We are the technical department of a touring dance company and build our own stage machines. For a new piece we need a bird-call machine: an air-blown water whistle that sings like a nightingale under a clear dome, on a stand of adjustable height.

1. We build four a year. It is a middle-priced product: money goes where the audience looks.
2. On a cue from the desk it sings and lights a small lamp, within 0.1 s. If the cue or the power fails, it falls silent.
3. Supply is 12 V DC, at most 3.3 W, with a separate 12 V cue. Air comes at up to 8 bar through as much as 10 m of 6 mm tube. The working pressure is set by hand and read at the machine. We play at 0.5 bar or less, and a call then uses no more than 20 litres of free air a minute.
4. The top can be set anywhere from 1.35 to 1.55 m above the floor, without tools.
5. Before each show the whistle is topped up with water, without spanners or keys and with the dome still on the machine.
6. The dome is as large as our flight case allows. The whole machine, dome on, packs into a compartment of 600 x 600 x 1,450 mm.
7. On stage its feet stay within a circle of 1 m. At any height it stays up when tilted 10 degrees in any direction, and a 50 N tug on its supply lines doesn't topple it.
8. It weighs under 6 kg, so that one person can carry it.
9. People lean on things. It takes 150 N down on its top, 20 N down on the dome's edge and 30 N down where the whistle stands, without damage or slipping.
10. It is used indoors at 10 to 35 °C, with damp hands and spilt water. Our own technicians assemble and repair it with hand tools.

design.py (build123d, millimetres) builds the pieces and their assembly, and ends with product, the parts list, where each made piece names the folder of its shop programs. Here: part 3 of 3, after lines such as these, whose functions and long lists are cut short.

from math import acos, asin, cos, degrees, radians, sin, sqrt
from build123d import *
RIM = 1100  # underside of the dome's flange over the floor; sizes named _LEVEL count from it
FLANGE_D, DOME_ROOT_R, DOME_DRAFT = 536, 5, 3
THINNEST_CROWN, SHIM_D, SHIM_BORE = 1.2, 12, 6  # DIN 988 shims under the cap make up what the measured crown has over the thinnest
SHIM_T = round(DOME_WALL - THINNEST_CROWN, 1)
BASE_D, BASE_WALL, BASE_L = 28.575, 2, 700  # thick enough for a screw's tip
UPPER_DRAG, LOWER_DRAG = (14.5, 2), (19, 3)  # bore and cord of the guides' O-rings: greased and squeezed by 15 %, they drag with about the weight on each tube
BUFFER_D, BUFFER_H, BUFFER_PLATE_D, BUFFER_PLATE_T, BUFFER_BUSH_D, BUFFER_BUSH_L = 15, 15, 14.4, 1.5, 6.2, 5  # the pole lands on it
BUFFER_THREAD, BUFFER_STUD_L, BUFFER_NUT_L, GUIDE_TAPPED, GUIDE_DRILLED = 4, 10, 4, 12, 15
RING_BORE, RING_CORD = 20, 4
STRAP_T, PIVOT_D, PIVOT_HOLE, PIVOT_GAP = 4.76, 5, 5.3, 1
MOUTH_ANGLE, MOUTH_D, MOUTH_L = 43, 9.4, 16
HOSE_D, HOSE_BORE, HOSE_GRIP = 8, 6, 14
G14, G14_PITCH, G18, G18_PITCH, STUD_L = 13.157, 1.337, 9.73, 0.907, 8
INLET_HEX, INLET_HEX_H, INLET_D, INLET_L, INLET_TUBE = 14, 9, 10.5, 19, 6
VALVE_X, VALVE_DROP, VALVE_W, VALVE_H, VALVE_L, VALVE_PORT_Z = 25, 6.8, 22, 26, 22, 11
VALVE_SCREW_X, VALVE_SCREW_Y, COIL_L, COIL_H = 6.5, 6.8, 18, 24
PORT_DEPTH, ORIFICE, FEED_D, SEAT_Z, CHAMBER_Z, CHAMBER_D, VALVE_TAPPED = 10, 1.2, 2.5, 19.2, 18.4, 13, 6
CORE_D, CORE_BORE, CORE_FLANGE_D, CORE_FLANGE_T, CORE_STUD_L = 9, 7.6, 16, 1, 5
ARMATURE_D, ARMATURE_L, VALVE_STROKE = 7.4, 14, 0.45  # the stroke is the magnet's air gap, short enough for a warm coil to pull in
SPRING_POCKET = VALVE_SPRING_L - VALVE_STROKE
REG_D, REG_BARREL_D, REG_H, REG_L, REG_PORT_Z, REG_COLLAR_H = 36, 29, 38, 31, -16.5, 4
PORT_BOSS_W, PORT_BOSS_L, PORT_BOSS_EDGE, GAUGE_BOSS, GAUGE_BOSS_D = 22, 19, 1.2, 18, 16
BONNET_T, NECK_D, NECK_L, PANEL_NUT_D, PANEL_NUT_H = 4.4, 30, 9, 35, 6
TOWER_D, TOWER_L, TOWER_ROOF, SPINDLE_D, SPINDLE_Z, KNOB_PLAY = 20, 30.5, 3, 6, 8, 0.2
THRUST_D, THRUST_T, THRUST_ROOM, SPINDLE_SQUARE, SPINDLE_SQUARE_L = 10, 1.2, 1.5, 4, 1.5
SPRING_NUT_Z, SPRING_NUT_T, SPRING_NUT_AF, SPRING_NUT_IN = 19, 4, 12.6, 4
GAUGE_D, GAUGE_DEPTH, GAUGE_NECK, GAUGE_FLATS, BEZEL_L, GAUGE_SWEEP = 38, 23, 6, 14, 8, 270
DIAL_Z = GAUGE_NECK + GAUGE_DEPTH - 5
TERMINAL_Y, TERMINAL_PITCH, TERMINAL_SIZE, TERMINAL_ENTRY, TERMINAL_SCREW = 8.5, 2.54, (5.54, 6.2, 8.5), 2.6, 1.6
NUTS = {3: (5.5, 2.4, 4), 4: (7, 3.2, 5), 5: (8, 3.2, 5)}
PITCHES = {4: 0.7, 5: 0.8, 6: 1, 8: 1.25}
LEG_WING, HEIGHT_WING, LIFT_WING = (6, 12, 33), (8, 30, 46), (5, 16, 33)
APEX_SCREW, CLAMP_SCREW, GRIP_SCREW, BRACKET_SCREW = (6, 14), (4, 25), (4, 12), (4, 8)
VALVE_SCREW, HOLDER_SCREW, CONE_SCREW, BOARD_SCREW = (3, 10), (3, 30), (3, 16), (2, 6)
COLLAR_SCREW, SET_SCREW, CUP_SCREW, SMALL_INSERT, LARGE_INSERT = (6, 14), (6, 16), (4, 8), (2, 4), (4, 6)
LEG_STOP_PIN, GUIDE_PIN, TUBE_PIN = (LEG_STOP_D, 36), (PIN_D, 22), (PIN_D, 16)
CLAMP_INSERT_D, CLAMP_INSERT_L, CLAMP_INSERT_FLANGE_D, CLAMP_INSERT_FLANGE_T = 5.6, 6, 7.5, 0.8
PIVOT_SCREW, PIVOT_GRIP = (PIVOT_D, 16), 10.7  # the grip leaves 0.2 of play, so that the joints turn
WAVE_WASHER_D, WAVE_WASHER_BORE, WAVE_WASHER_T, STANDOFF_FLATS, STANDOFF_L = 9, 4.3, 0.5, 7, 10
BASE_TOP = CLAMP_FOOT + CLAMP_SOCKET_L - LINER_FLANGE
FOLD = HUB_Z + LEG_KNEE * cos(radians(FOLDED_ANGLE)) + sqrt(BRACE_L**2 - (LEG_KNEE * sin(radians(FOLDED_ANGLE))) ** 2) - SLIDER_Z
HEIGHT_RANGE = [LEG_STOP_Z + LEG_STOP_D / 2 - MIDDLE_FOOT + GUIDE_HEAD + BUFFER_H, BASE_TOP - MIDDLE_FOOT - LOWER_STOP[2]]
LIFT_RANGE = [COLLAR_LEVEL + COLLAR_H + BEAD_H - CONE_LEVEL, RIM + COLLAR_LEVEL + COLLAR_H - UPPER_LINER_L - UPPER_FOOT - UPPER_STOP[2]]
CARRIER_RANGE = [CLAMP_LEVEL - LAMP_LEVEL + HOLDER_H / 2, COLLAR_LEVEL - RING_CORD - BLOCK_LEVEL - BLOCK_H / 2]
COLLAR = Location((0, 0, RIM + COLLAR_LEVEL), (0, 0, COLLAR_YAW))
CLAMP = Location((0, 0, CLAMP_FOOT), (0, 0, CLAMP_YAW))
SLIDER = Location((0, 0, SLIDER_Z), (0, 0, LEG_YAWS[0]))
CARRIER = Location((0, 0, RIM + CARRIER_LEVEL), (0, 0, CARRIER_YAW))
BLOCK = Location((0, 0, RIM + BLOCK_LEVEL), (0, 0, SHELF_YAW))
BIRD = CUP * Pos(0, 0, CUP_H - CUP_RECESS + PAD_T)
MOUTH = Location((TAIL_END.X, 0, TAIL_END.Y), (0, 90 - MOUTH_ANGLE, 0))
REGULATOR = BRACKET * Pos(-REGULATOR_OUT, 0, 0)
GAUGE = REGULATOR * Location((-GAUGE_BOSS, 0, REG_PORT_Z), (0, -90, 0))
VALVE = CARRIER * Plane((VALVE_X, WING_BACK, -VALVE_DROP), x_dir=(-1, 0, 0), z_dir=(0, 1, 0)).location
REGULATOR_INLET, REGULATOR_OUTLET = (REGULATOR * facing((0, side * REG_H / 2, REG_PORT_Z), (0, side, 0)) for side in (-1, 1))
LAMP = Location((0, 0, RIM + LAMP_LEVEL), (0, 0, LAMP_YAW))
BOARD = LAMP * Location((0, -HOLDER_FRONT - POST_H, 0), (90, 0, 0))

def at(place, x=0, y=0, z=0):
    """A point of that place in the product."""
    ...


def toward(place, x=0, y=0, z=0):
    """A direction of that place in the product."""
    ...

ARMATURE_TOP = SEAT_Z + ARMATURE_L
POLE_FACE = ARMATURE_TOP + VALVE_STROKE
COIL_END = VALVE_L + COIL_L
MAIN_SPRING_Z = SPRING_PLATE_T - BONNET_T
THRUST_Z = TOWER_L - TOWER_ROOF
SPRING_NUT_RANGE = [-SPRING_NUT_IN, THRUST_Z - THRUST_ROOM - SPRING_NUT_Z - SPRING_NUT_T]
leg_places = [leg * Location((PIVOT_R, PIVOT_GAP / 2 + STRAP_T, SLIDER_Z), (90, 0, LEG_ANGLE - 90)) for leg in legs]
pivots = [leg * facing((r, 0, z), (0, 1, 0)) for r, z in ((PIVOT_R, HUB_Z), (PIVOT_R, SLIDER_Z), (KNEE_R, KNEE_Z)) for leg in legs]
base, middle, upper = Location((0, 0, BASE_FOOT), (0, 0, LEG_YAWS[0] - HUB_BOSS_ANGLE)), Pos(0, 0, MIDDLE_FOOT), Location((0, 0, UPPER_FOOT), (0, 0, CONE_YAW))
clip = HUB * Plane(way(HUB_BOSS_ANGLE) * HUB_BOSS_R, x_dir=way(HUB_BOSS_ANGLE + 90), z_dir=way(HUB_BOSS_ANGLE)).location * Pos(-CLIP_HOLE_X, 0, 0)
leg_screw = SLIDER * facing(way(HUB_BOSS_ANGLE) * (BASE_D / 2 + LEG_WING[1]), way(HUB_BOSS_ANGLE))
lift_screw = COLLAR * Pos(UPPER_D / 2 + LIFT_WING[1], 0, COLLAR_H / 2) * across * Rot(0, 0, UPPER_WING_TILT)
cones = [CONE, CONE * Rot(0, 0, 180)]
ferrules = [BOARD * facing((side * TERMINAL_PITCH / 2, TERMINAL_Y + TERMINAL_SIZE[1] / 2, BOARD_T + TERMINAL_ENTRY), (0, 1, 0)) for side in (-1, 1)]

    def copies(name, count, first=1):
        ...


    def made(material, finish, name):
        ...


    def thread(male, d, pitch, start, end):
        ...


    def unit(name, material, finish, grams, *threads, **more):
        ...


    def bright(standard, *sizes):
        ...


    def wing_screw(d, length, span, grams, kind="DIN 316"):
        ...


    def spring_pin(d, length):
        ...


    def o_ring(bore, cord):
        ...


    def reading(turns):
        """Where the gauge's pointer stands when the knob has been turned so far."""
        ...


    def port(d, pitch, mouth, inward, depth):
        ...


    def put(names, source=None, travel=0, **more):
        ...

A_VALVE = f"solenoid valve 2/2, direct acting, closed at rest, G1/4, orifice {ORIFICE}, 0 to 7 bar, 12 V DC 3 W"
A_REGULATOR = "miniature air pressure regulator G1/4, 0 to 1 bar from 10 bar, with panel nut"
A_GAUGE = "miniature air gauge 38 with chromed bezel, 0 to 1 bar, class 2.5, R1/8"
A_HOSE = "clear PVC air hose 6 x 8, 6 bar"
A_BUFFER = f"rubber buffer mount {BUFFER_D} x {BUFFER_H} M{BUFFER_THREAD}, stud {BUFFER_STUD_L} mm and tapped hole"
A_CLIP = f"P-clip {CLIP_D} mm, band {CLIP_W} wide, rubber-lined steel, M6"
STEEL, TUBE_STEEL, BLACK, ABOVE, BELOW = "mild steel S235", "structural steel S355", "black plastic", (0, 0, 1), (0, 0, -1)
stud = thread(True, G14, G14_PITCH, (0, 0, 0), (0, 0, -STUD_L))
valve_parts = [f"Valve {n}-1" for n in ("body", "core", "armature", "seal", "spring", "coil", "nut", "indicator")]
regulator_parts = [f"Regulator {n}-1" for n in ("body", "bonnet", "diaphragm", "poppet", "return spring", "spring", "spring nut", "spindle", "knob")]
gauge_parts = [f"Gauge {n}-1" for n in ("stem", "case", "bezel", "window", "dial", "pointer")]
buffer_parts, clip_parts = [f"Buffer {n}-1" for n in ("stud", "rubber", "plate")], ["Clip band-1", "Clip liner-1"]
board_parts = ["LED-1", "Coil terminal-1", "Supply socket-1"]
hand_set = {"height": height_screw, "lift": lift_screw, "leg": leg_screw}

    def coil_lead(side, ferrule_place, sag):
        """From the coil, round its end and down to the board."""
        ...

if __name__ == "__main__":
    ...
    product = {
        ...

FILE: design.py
        "pieces": {
            **dict([
                made("acrylic", "clear", "Dome"),
                made("stainless steel 303", "stainless steel", "Cap"),
                made("silicone", "black rubber", "Dome washer"),
                made("silicone", "black rubber", "Dome bush"),
                made("PETG", BLACK, "Cone half"),
                made("free-cutting steel 11SMnPb30", "zinc steel", "Tube plug"),
                made(TUBE_STEEL, "chrome", "Upper tube"),
                made(TUBE_STEEL, "chrome", "Middle tube"),
                made(TUBE_STEEL, "chrome", "Base tube"),
                made("free-cutting steel 11SMnPb30", "chrome", "Upper collar"),
                made("acetal (POM)", BLACK, "Upper liner"),
                made("acetal (POM)", BLACK, "Lower liner"),
                made("acetal (POM)", BLACK, "Upper guide"),
                made("acetal (POM)", BLACK, "Lower guide"),
                made("aluminium 6061-T6", "aluminium", "Upper stop"),
                made("stainless steel 304", "stainless steel", "Lower stop"),
                made("aluminium 6061-T6", "chrome", "Lower clamp"),
                made("aluminium 6061-T6", "aluminium", "Clamp shoe"),
                made("aluminium 6061-T6", "chrome", "Leg collar"),
                made(STEEL, "chrome", "Leg"),
                made(STEEL, "chrome", "Brace"),
                made("PETG", BLACK, "Carrier"),
                made("PETG", BLACK, "Carrier cap"),
                made("PETG", BLACK, "Shelf block"),
                made("PETG", BLACK, "Shelf strap"),
                made("stainless steel 304", "stainless steel", "Shelf"),
                made("steel DC01", "zinc steel", "Regulator bracket"),
                made("PETG", BLACK, "Bird cup"),
                made("foam", "white foam", "Bird pad"),
                made("PETG", BLACK, "Lamp holder"),
                made("FR4", "black plastic", "Lamp board"),
            ]),
            "Bird": unit("water bird whistle, nightingale, fired terracotta, 47 high", "ceramic", "#b4552a paint", 19),
            "Foot": unit("rubber foot for an 18 x 5 stand leg", "rubber", "black rubber", 25),
            "End cap": unit(f"ribbed rubber plug for {BASE_D:.1f} x {BASE_WALL} tube", "rubber", "black rubber", 4),
            "Pivot screw": bright("ISO7380", *PIVOT_SCREW),
            "Nut M5": unit("lock nut M5 with nylon ring, DIN 985, stainless steel", "stainless steel 304", "stainless steel", 1.2,
                           thread(False, PIVOT_D, PITCHES[PIVOT_D], (0, 0, 0), (0, 0, NUTS[PIVOT_D][2]))),
            "Pivot washer": {"bought": "NYLON M5"},
            "Clamp screw": bright("ISO7380", *CLAMP_SCREW),
            "Grip screw": bright("ISO7380", *GRIP_SCREW),
            "Wave washer": bright("DIN137", 4),
            "Standoff": unit(f"hexagon standoff M4 x {STANDOFF_L}, female-female, {STANDOFF_FLATS} across flats, brass", "brass", "brass", 2.8,
                             *(thread(False, 4, PITCHES[4], (0, 0, z), (0, 0, STANDOFF_L / 2)) for z in (0, STANDOFF_L))),
            # Each of the screws below that has no lock nut is bought with a nylon locking patch
            "Collar screw": bright("ISO7380", *COLLAR_SCREW),
            "Set screw": bright("ISO4026", *SET_SCREW),
            "Apex screw": bright("ISO7380", *APEX_SCREW),
            "Bracket screw": bright("ISO7380", *BRACKET_SCREW),
            "Cup screw": bright("ISO7380", *CUP_SCREW),
            "Valve screw": bright("ISO7380", *VALVE_SCREW),
            "Holder screw": bright("ISO7380", *HOLDER_SCREW),
            "Cone screw": bright("ISO4762", *CONE_SCREW),
            "Board screw": bright("ISO4762", *BOARD_SCREW),
            "Nut M3": bright("ISO10511", 3),
            "Nut M4": bright("ISO10511", 4),
            "Insert M2": {"bought": "INSERT M{}x{}".format(*SMALL_INSERT)},
            "Insert M4": {"bought": "INSERT M{}x{}".format(*LARGE_INSERT)},
            "Clamp insert": unit("flanged heat-set insert M4, knurled brass, nickel-plated", "brass", "nickel", 0.8,
                                 thread(False, 4, PITCHES[4], (0, 0, CLAMP_INSERT_FLANGE_T), (0, 0, -CLAMP_INSERT_L))),
            "Cap shim": unit(f"shim ring {SHIM_BORE} x {SHIM_D} x {SHIM_T:g}, steel, DIN 988", "steel", "steel", 0.7),
            "Buffer ring": o_ring(RING_BORE, RING_CORD),
            "Upper drag ring": o_ring(*UPPER_DRAG),
            "Lower drag ring": o_ring(*LOWER_DRAG),
            "Buffer stud": unit(A_BUFFER, "steel", "zinc steel", 2.9, thread(True, BUFFER_THREAD, PITCHES[4], (0, 0, 0), (0, 0, -BUFFER_STUD_L))),
            "Buffer rubber": unit(A_BUFFER, "rubber", "black rubber", 2.4),
            "Buffer plate": unit(A_BUFFER, "steel", "zinc steel", 2.3, port(BUFFER_THREAD, PITCHES[4], (0, 0, BUFFER_H), BELOW, BUFFER_NUT_L)),
            "Clip band": unit(A_CLIP, "steel", "zinc steel", 9.3),
            "Clip liner": unit(A_CLIP, "rubber", "black rubber", 1.5),
            "Leg wing screw": wing_screw(*LEG_WING, 13),
            "Height wing screw": wing_screw(*HEIGHT_WING, 52, "cast head"),
            "Lift wing screw": wing_screw(*LIFT_WING, 13, "with brass tip"),
            "Leg stop pin": spring_pin(*LEG_STOP_PIN),
            "Guide pin": spring_pin(*GUIDE_PIN),
            "Tube pin": spring_pin(*TUBE_PIN),
            "Regulator body": unit(A_REGULATOR, "zinc", "dark grey paint", 105,
                                   *(port(G14, G14_PITCH, (0, side * REG_H / 2, REG_PORT_Z), (0, -side, 0), PORT_DEPTH) for side in (-1, 1)),
                                   port(G18, G18_PITCH, (-GAUGE_BOSS, 0, REG_PORT_Z), (1, 0, 0), PORT_DEPTH)),
            "Regulator bonnet": unit(A_REGULATOR, "PA6-GF30", BLACK, 13, thread(True, NECK_D, 1.5, (0, 0, 0), (0, 0, NECK_L))),
            "Regulator diaphragm": unit(A_REGULATOR, "rubber NBR", "black rubber", 1),
            "Regulator poppet": unit(A_REGULATOR, "brass", "brass", 1.3),
            "Regulator return spring": unit(A_REGULATOR, "stainless steel 304", "stainless steel", 0.2),
            "Regulator spring": unit(A_REGULATOR, "spring steel", "zinc steel", 3),
            "Regulator spring nut": unit(A_REGULATOR, "steel", "zinc steel", 3.4, thread(False, SPINDLE_D, 1, (0, 0, SPRING_NUT_Z), (0, 0, SPRING_NUT_Z + SPRING_NUT_T))),
            "Regulator spindle": unit(A_REGULATOR, "steel", "zinc steel", 5.7, thread(True, SPINDLE_D, 1, (0, 0, SPINDLE_Z), (0, 0, THRUST_Z - THRUST_T))),
            "Regulator knob": unit(A_REGULATOR, "acetal (POM)", "#7d848a plastic", 7.5),
            "Panel nut": unit("regulator panel nut M30 x 1.5", "acetal (POM)", "#1f5fd8 plastic", 3.3, thread(False, NECK_D, 1.5, (0, 0, 0), (0, 0, PANEL_NUT_H))),
            "Air inlet": unit("push-in pneumatic fitting R1/4, 6 mm tube, straight, 10 bar, with thread sealant", "brass", "nickel", 19, stud),
            "Gauge stem": unit(A_GAUGE, "brass", "nickel", 20, thread(True, G18, G18_PITCH, (0, 0, 0), (0, 0, -STUD_L))),
            "Gauge case": unit(A_GAUGE, STEEL, "black paint", 36),
            "Gauge bezel": unit(A_GAUGE, STEEL, "chrome", 7),
            "Gauge window": unit(A_GAUGE, "PC", "clear", 1.3),
            "Gauge dial": unit(A_GAUGE, "aluminium", "dark grey paint", 1.2),
            "Gauge pointer": unit(A_GAUGE, "aluminium", "white paint", 0.1),
            "Valve body": unit(A_VALVE, "aluminium", "#cfd8c8 paint", 25,
                               *(port(G14, G14_PITCH, (0, side * VALVE_H / 2, VALVE_PORT_Z), (0, -side, 0), PORT_DEPTH - 0.5) for side in (-1, 1)),
                               *(port(3, 0.5, (side * VALVE_SCREW_X, VALVE_SCREW_Y, 0), (0, 0, 1), VALVE_TAPPED) for side in (-1, 1))),
            "Valve core": unit(A_VALVE, "stainless steel 430", "stainless steel", 7, thread(True, 6, 1, (0, 0, COIL_END), (0, 0, COIL_END + CORE_STUD_L))),
            "Valve armature": unit(A_VALVE, "stainless steel 430", "stainless steel", 3.6),
            "Valve seal": unit(A_VALVE, "rubber NBR", "black rubber", 0.1),
            "Valve spring": unit(A_VALVE, "stainless steel 304", "stainless steel", 0.1),
            "Valve coil": unit(A_VALVE, "PA6 over copper", BLACK, 42),

            "Valve nut": unit(A_VALVE, "PA6", BLACK, 0.6, thread(False, 6, 1, (0, 0, COIL_END), (0, 0, COIL_END + CORE_STUD_L - 1))),
            "Valve indicator": unit(A_VALVE, "PC", "#e04038 plastic", 0.1),
            "Hose barb": unit("hose barb fitting R1/4, hose 6 mm, straight, brass, with thread sealant", "brass", "brass", 20, stud),
            "Link hose": unit(A_HOSE + ", 220 long", "soft PVC", "#b9c2ee plastic", 6, tube=HOSE_D, flexible=True),
            "Outlet hose": unit(A_HOSE + ", 460 long", "soft PVC", "#b9c2ee plastic", 13, tube=HOSE_D, flexible=True),
            "Tail sleeve": unit("heat-shrink sleeve 12.7 mm, 2:1, 50 long", "polyolefin", "black rubber", 1, flexible=True),
            "LED": unit("LED 8 mm straw hat, warm white, 3.1 V 100 mA", "epoxy", "#f6ecc8 plastic", 0.5),
            "Coil terminal": unit("screw terminal block, 2 poles, pcb 2.54 mm, 6 A", "PA6", BLACK, 0.6,
                                  *(port(TERMINAL_SCREW, 0.35, (side * TERMINAL_PITCH / 2, 0, TERMINAL_SIZE[2] - 2.8), BELOW, 2.5) for side in (-1, 1))),
            "Terminal screw": unit("clamping screw M1.6, sold in the terminal block", "steel", "zinc steel", 0.1, thread(True, TERMINAL_SCREW, 0.35, (0, 0, 0), (0, 0, 3))),
            "Supply socket": unit("Molex Nano-Fit 105313 right-angle keyed socket, 3 poles, 6.5 A", "PA6", BLACK, 0.7),
            "Ferrule": unit("insulated wire ferrule 0.34 mm2", "copper", "white plastic", 0.1),
        },
        "bodies": {
            "base": [],
            "slider": ["Leg collar-2", *copies("Pivot screw", 3, 4), *copies("Nut M5", 3, 4), *copies("Pivot washer", 3, 4)],
            **{f"leg {k}": [f"Leg-{k}", f"Foot-{k}", f"Pivot screw-{k + 6}", f"Nut M5-{k + 6}", f"Pivot washer-{k + 6}"] for k in (1, 2, 3)},
            **{f"brace {k}": [f"Brace-{k}"] for k in (1, 2, 3)},
            **{f"{name} screw": [f"{name.title()} wing screw-1"] for name in hand_set},
            "pole": ["Middle tube-1", "Lower guide-1", "Lower drag ring-1", *buffer_parts, "Guide pin-1", "Lower stop-1", "Upper collar-1", "Upper liner-1", "Buffer ring-1"],
            "canopy": ["Upper tube-1", "Upper guide-1", "Upper drag ring-1", "Tube plug-1", *copies("Tube pin", 2), "Upper stop-1", *copies("Cone half", 2), *copies("Cone screw", 2), *copies("Nut M3", 2),
                       *copies("Dome washer", 2), "Dome bush-1", "Dome-1", "Cap shim-1", "Cap-1", "Apex screw-1"],
            # Carrier, shelf and lamp have a clamp each; hose and leads tie them, so they are loosened and moved as one
            "carrier": ["Carrier-1", "Carrier cap-1", *copies("Clamp screw", 4), *copies("Nut M4", 2), *copies("Bracket screw", 2), *copies("Standoff", 2), *copies("Grip screw", 2),
                        *copies("Wave washer", 4), *copies("Clamp insert", 2), "Regulator bracket-1",
                        *regulator_parts[:6], "Panel nut-1", "Air inlet-1", *gauge_parts[:5], *valve_parts[:2], *valve_parts[4:], *copies("Valve screw", 2), *copies("Hose barb", 3),
                        "Link hose-1", "Outlet hose-1", "Shelf block-1", "Shelf strap-1", "Shelf-1", "Bird cup-1", "Insert M4-1", "Cup screw-1", "Bird pad-1", "Bird-1", "Tail sleeve-1",
                        "Lamp holder-1", "Holder screw-1", "Nut M3-3", *copies("Insert M2", 4), "Lamp board-1", *copies("Board screw", 4), *board_parts, *copies("Ferrule", 2), *copies("Terminal screw", 2)],
            "knob": ["Regulator spindle-1", "Regulator knob-1"],
            "spring nut": ["Regulator spring nut-1"],
            "pointer": ["Gauge pointer-1"],
            "armature": ["Valve armature-1", "Valve seal-1"],
        },
        "joins": [
            *[[f"Foot-{k}", f"Leg-{k}", "press"] for k in (1, 2, 3)],
            *[[f"Nut M5-{k}", f"Pivot screw-{k}", "press"] for k in range(1, 10)],  # the nuts' nylon rings grip the screws
            *[[f"Pivot screw-{k + 6}", f"Leg-{k}", "glue"] for k in (1, 2, 3)],  # medium-strength threadlocker, in the knees' threads
            ["End cap-1", "Base tube-1", "press"], ["Leg stop pin-1", "Base tube-1", "press"],
            ["Guide pin-1", "Middle tube-1", "press"], ["Guide pin-1", "Lower guide-1", "press"], ["Guide pin-1", "Lower stop-1", "press"],
            ["Tube pin-1", "Upper tube-1", "press"], ["Tube pin-1", "Upper guide-1", "press"], ["Tube pin-1", "Upper stop-1", "press"],
            ["Tube pin-2", "Upper tube-1", "press"], ["Tube pin-2", "Tube plug-1", "press"],
            ["Upper collar-1", "Middle tube-1", "glue"],  # epoxy, on bare steel
            ["Upper liner-1", "Upper collar-1", "snap"],
            ["Buffer ring-1", "Middle tube-1", "press"], ["Dome bush-1", "Tube plug-1", "press"],  # both are stretched on
            ["Carrier cap-1", "Carrier-1", "clamp"],
            # The inserts are melted in
            *[[insert, "Shelf strap-1", "press"] for insert in copies("Clamp insert", 2)],
            *[[insert, "Lamp holder-1", "press"] for insert in copies("Insert M2", 4)], ["Insert M4-1", "Bird cup-1", "press"],
            *[[part, "Lamp board-1", "solder"] for part in board_parts],
            ["Valve core-1", "Valve body-1", "crimp"], ["Valve indicator-1", "Valve coil-1", "glue"], ["Gauge bezel-1", "Gauge case-1", "crimp"],
            ["Bird pad-1", "Bird cup-1", "glue"], ["Bird-1", "Bird pad-1", "glue"],  # the pad is adhesive on both faces
            # The hoses are stretched over barbs, and the sleeve is shrunk on with heat
            ["Link hose-1", "Hose barb-1", "press"], ["Link hose-1", "Hose barb-2", "press"], ["Outlet hose-1", "Hose barb-3", "press"],
            ["Tail sleeve-1", "Bird-1", "press"], ["Tail sleeve-1", "Outlet hose-1", "press"],
        ],
        "joints": [
            {"name": "fold", "type": "slide", "on": "base", "moves": "slider", "at": SLIDER.position, "axis": ABOVE, "range": [0, FOLD], "lifted": True,
             "after": {"leg screw": 180}, "holds_by": ["Leg wing screw-1", "Base tube-1"]},
            *[{"name": f"leg {k}", "type": "hinge", "on": "slider", "moves": f"leg {k}", "at": pivots[k + 2].position, "axis": toward(pivots[k + 2], z=1)} for k in (1, 2, 3)],
            *[{"name": f"brace {k}", "type": "hinge", "on": "base", "moves": f"brace {k}", "at": pivots[k - 1].position, "axis": toward(pivots[k - 1], z=1)} for k in (1, 2, 3)],
            *[{"name": f"{name} screw", "type": "screw", "on": on, "moves": f"{name} screw", "at": hand_set[name].position, "axis": toward(hand_set[name], z=1), "pitch": PITCHES[wing[0]], "range": [0, 360 * turns], "comes_out": True}
              for name, on, wing, turns in (("leg", "slider", LEG_WING, 10), ("height", "base", HEIGHT_WING, 12), ("lift", "pole", LIFT_WING, 8))],
            {"name": "height", "type": "turn-slide", "on": "base", "moves": "pole", "at": (0, 0, BASE_TOP), "axis": ABOVE, "range": HEIGHT_RANGE,
             "after": {"height screw": 180}, "holds_by": ["Clamp shoe-1", "Middle tube-1"]},
            {"name": "lift", "type": "turn-slide", "on": "pole", "moves": "canopy", "at": COLLAR.position, "axis": ABOVE, "range": LIFT_RANGE,
             "after": {"lift screw": 180}, "holds_by": ["Lift wing screw-1", "Upper tube-1"]},
            # The grip screws and the screws of shelf and lamp holder are slackened with a key first
            {"name": "carrier", "type": "turn-slide", "on": "pole", "moves": "carrier", "at": CARRIER.position, "axis": ABOVE, "range": {"slide": CARRIER_RANGE, "turn": [-180, 180]}, "holds_by": ["Carrier cap-1", "Middle tube-1"]},
            {"name": "knob", "type": "hinge", "on": "carrier", "moves": "knob", "at": at(REGULATOR, z=TOWER_L), "axis": toward(REGULATOR, z=1), "range": [360 * turns for turns in SPRING_NUT_RANGE]},
            {"name": "spring nut", "type": "slide", "on": "carrier", "moves": "spring nut", "at": at(REGULATOR, z=SPRING_NUT_Z), "axis": toward(REGULATOR, z=1), "range": SPRING_NUT_RANGE},
            # A Bourdon tube in the gauge turns and holds the pointer
            {"name": "pointer", "type": "hinge", "on": "carrier", "moves": "pointer", "at": at(GAUGE, z=DIAL_Z), "axis": toward(GAUGE, z=-1), "range": [0, GAUGE_SWEEP], "holds_by": "load"},
            {"name": "valve", "type": "slide", "on": "carrier", "moves": "armature", "at": at(VALVE, z=VALVE_L + 4), "axis": toward(VALVE, z=1), "range": [0, VALVE_STROKE]},
        ],
        "loops": [{"between": [f"leg {k}", f"brace {k}"], "at": pivots[k + 5].position, "axis": toward(pivots[k + 5], z=1)} for k in (1, 2, 3)],
        "couples": [{"follows": "spring nut", "drive": "knob", "ratio": 1 / 360, "left": True, "between": ["Regulator spring nut-1", "Regulator spindle-1"]}],
        "stops": [
            {"joint": "fold", "at": 0, "between": ["Leg collar-2", "Leg stop pin-1"]},
            {"joint": "fold", "at": FOLD, "between": ["Leg-1", "Leg collar-1"]},
            {"joint": "height.slide", "at": HEIGHT_RANGE[0], "between": ["Buffer plate-1", "Leg stop pin-1"]},
            {"joint": "height.slide", "at": HEIGHT_RANGE[1], "between": ["Lower stop-1", "Lower liner-1"]},
            {"joint": "lift.slide", "at": LIFT_RANGE[0], "between": ["Cone half-1", "Upper liner-1"]},
            {"joint": "lift.slide", "at": LIFT_RANGE[1], "between": ["Upper stop-1", "Upper liner-1"]},
            {"joint": "carrier.slide", "at": CARRIER_RANGE[0], "between": ["Lamp holder-1", "Lower clamp-1"]},
            {"joint": "carrier.slide", "at": CARRIER_RANGE[1], "between": ["Shelf block-1", "Buffer ring-1"]},
            *[{"joint": "spring nut", "at": end, "between": ["Regulator spring nut-1", "Regulator bonnet-1"]} for end in SPRING_NUT_RANGE],
            {"joint": "valve", "at": 0, "between": ["Valve seal-1", "Valve body-1"]},
            {"joint": "valve", "at": VALVE_STROKE, "between": ["Valve armature-1", "Valve core-1"]},
        ],
        "springs": [
            {"copy": "Valve spring-1", "from": ["carrier", at(VALVE, z=POLE_FACE)], "to": ["armature", at(VALVE, z=ARMATURE_TOP - SPRING_POCKET)]},
            {"copy": "Regulator spring-1", "from": ["carrier", at(REGULATOR, z=MAIN_SPRING_Z)], "to": ["spring nut", at(REGULATOR, z=SPRING_NUT_Z)]},
        ],
        "drives": [{"joint": "valve", "by": ["Valve coil-1", "Valve armature-1"], "rated": 4, "peak": 6, "speed": 80}],
        # Supply: 12 V, 0.27 A during a call, from the controller off stage, whose stop switch cuts it; it enters with ground and the 12 V cue at the supply socket.
        # Valve coil (12 V, 0.25 A): switched by the board's transistor, through the coil terminal and the two black leads. LED (20 mA): on the board, beside the coil.
        "cables": [coil_lead(1, ferrules[0], -3), coil_lead(-1, ferrules[1], 3)],
        "order": [
            put("Base tube-1"), put("End cap-1", BELOW, 20),
            put("Leg collar-1", BELOW, 70), put("Leg stop pin-1", toward(base, 1), 40),
            put("Leg collar-2", ABOVE, 450),
            *[step for k in (1, 2, 3) for side in [toward(pivots[k - 1], z=1)] for step in (
                put(f"Pivot washer-{k}", -side, 8), put(f"Brace-{k}", -side, 8), put(f"Pivot screw-{k}", -side, 20), put(f"Nut M5-{k}", side, 12),
                put([f"Pivot washer-{k + 3}", f"Pivot washer-{k + 6}"], side, 8), put(f"Leg-{k}", side, 8), put([f"Pivot screw-{k + 3}", f"Pivot screw-{k + 6}"], side, 20),
                put([f"Nut M5-{k + 3}", f"Nut M5-{k + 6}"], -side, 12),
                put(f"Foot-{k}", toward(leg_places[k - 1], 1), 50))],
            put("Leg wing screw-1", toward(leg_screw, z=1), 20), put(clip_parts, toward(clip, z=1), 10), put("Collar screw-1", toward(clip, z=1), 20),
            {"group": "riser", "steps": [
                put("Upper tube-1"), put("Upper stop-1", BELOW, 210), put("Upper guide-1", BELOW, 25), put("Tube pin-1", toward(upper, 1), 20), put("Upper drag ring-1", BELOW, 12)]},
            {"group": "holder", "steps": [put("Lamp holder-1"), put(copies("Insert M2", 4), toward(BOARD, z=1), 8)]},
            {"group": "pole", "steps": [
                put("Middle tube-1"), put("@holder", ABOVE, 280), put("Nut M3-3", toward(LAMP, -1), 8), put("Holder screw-1", toward(LAMP, 1), 35),
                put("Buffer ring-1", ABOVE, 12), put("Upper collar-1", ABOVE, 20), put("Upper liner-1", ABOVE, 30),
                put("@riser", BELOW, 820), put("Lift wing screw-1", toward(lift_screw, z=1), 20), put("Tube plug-1", ABOVE, 35), put("Tube pin-2", toward(upper, 1), 20),
                put("Lower clamp-1", BELOW, 330), put("Lower liner-1", BELOW, 330), put("Clamp shoe-1", BELOW, 40), put("Height wing screw-1", toward(CLAMP, 1), 25),
                put("Lower stop-1", BELOW, 75), put("Lower guide-1", BELOW, 25), put("Guide pin-1", (1, 0, 0), 30), put("Lower drag ring-1", BELOW, 12), put(buffer_parts, BELOW, 15)]},
            put("@pole", ABOVE, 340), put("Set screw-1", toward(CLAMP, 1), 20),
            {"group": "valve mount", "steps": [
                put("Carrier cap-1"), put(copies("Nut M4", 2), toward(CARRIER, y=1), 12),
                put(valve_parts, toward(CARRIER, y=1), 20), put(copies("Valve screw", 2), toward(CARRIER, y=-1), 12),
                put("Hose barb-2", ABOVE, 15), put("Hose barb-3", BELOW, 15)]},
            {"group": "regulator mount", "steps": [
                put("Carrier-1"), put(copies("Standoff", 2), toward(CARRIER, 1), 15), put("Regulator bracket-1", toward(CARRIER, -1), 10), put(copies("Bracket screw", 2), toward(CARRIER, -1), 12)]},
            put("@regulator mount", toward(CARRIER, -1), 20), put("@valve mount", toward(CARRIER, 1), 20), put(copies("Clamp screw", 2), toward(CARRIER, -1), 30),
            put(copies("Wave washer", 2), toward(CARRIER, 1), 8), put(copies("Grip screw", 2), toward(CARRIER, 1), 16),
            {"group": "regulator", "steps": [put(regulator_parts), put(gauge_parts, toward(GAUGE, z=1), 15), put("Hose barb-1", ABOVE, 15), put("Air inlet-1", BELOW, 15)]},
            put("@regulator", toward(REGULATOR, z=-1), 40), put("Panel nut-1", toward(REGULATOR, z=1), 35),
            {"group": "perch", "steps": [
                put("Bird cup-1"), put("Insert M4-1", BELOW, 10), put("Shelf-1", BELOW, 25), put("Cup screw-1", BELOW, 12), put("Bird pad-1", ABOVE, 10)]},
            {"group": "strap", "steps": [put("Shelf strap-1"), put(copies("Clamp insert", 2), toward(BLOCK, y=1), 10)]},
            put("@strap", ABOVE, 25), put("Shelf block-1", toward(BLOCK, y=-1), 20),
            put("@perch", toward(BLOCK, y=-1), 20), put(copies("Wave washer", 2, 3), toward(BLOCK, y=-1), 8), put(copies("Clamp screw", 2, 3), toward(BLOCK, y=-1), 28), put("Bird-1", ABOVE, 20),
            # The sleeve is slid on to the outlet hose, which is bent into its loop, pushed on its barb and butted on the bird
            put("Link hose-1", ABOVE, 16), put("Tail sleeve-1", in_place="threaded"), put("Outlet hose-1", in_place="threaded"),
            {"group": "board", "steps": [put("Lamp board-1"), put(board_parts, toward(BOARD, z=1), 10)]},
            put("@board", toward(BOARD, z=1), 10), put(copies("Board screw", 4), toward(BOARD, z=1), 10),
            *[step for k in (1, 2) for step in (put(f"Ferrule-{k}", ABOVE, 8), put(f"Terminal screw-{k}", toward(BOARD, z=1), 6))],
            put("Cone half-1", toward(cones[0], y=-1), 20), put("Cone half-2", toward(cones[1], y=-1), 20),
            *[put(f"Nut M3-{k}", toward(cones[k - 1], y=-1), 22) for k in (1, 2)], *[put(f"Cone screw-{k}", toward(cones[k - 1], y=-1), 35) for k in (1, 2)],
            put(["Dome washer-1", "Dome bush-1"], ABOVE, 10), put("Dome-1", ABOVE, 260), put(["Dome washer-2", "Cap shim-1"], ABOVE, 10), put("Cap-1", ABOVE, 10), put("Apex screw-1", ABOVE, 18),
        ],
        "show": [
            {"move": {"height screw": 180, "lift screw": 180}, "seconds": 0.3},
            {"move": {"height.slide": 60, "lift.slide": 90, "carrier.slide": -20, "carrier.turn": 30}, "seconds": 1},
            {"move": {"height.slide": 0, "lift.slide": 0, "carrier.slide": 0, "carrier.turn": 0}, "seconds": 1},
            {"move": {"height screw": 0, "lift screw": 0}, "seconds": 0.3},
            {"move": {"knob": 720, "pointer": reading(2)}, "seconds": 0.5},
            {"move": {"knob": 0, "pointer": reading(0)}, "seconds": 0.6},
            *[step for length in (0.3, 0.3, 0.9) for step in (
                {"move": {"valve": VALVE_STROKE, "pointer": reading(0.5)}, "light": True, "seconds": 0.1}, {"light": True, "seconds": length},
                {"move": {"valve": 0, "pointer": reading(0)}, "light": False, "seconds": 0.25})],
        ],
        "spec": {
            "grams": 4700,
            "volts": 12, "watts": 3.3,
            "size": [None, None, 1359],
            "loads": [{"on": "Cap-1", "newtons": 150, "way": BELOW}, {"on": "Dome-1", "newtons": 20, "way": BELOW, "at": (0, -FLANGE_D / 2, RIM)},  # a hand leans on it, or knocks the rim
                      {"on": "Bird cup-1", "newtons": 30, "way": BELOW}],
            "flows": [{"of": "air", "bar": 0.5, "in": at(REGULATOR_INLET, z=INLET_L - 3), "out": at(BIRD * MOUTH, z=MOUTH_L), "open": {"valve": VALVE_STROKE}, "shut": {"valve": 0}, "bore": 1}],
        },
    }
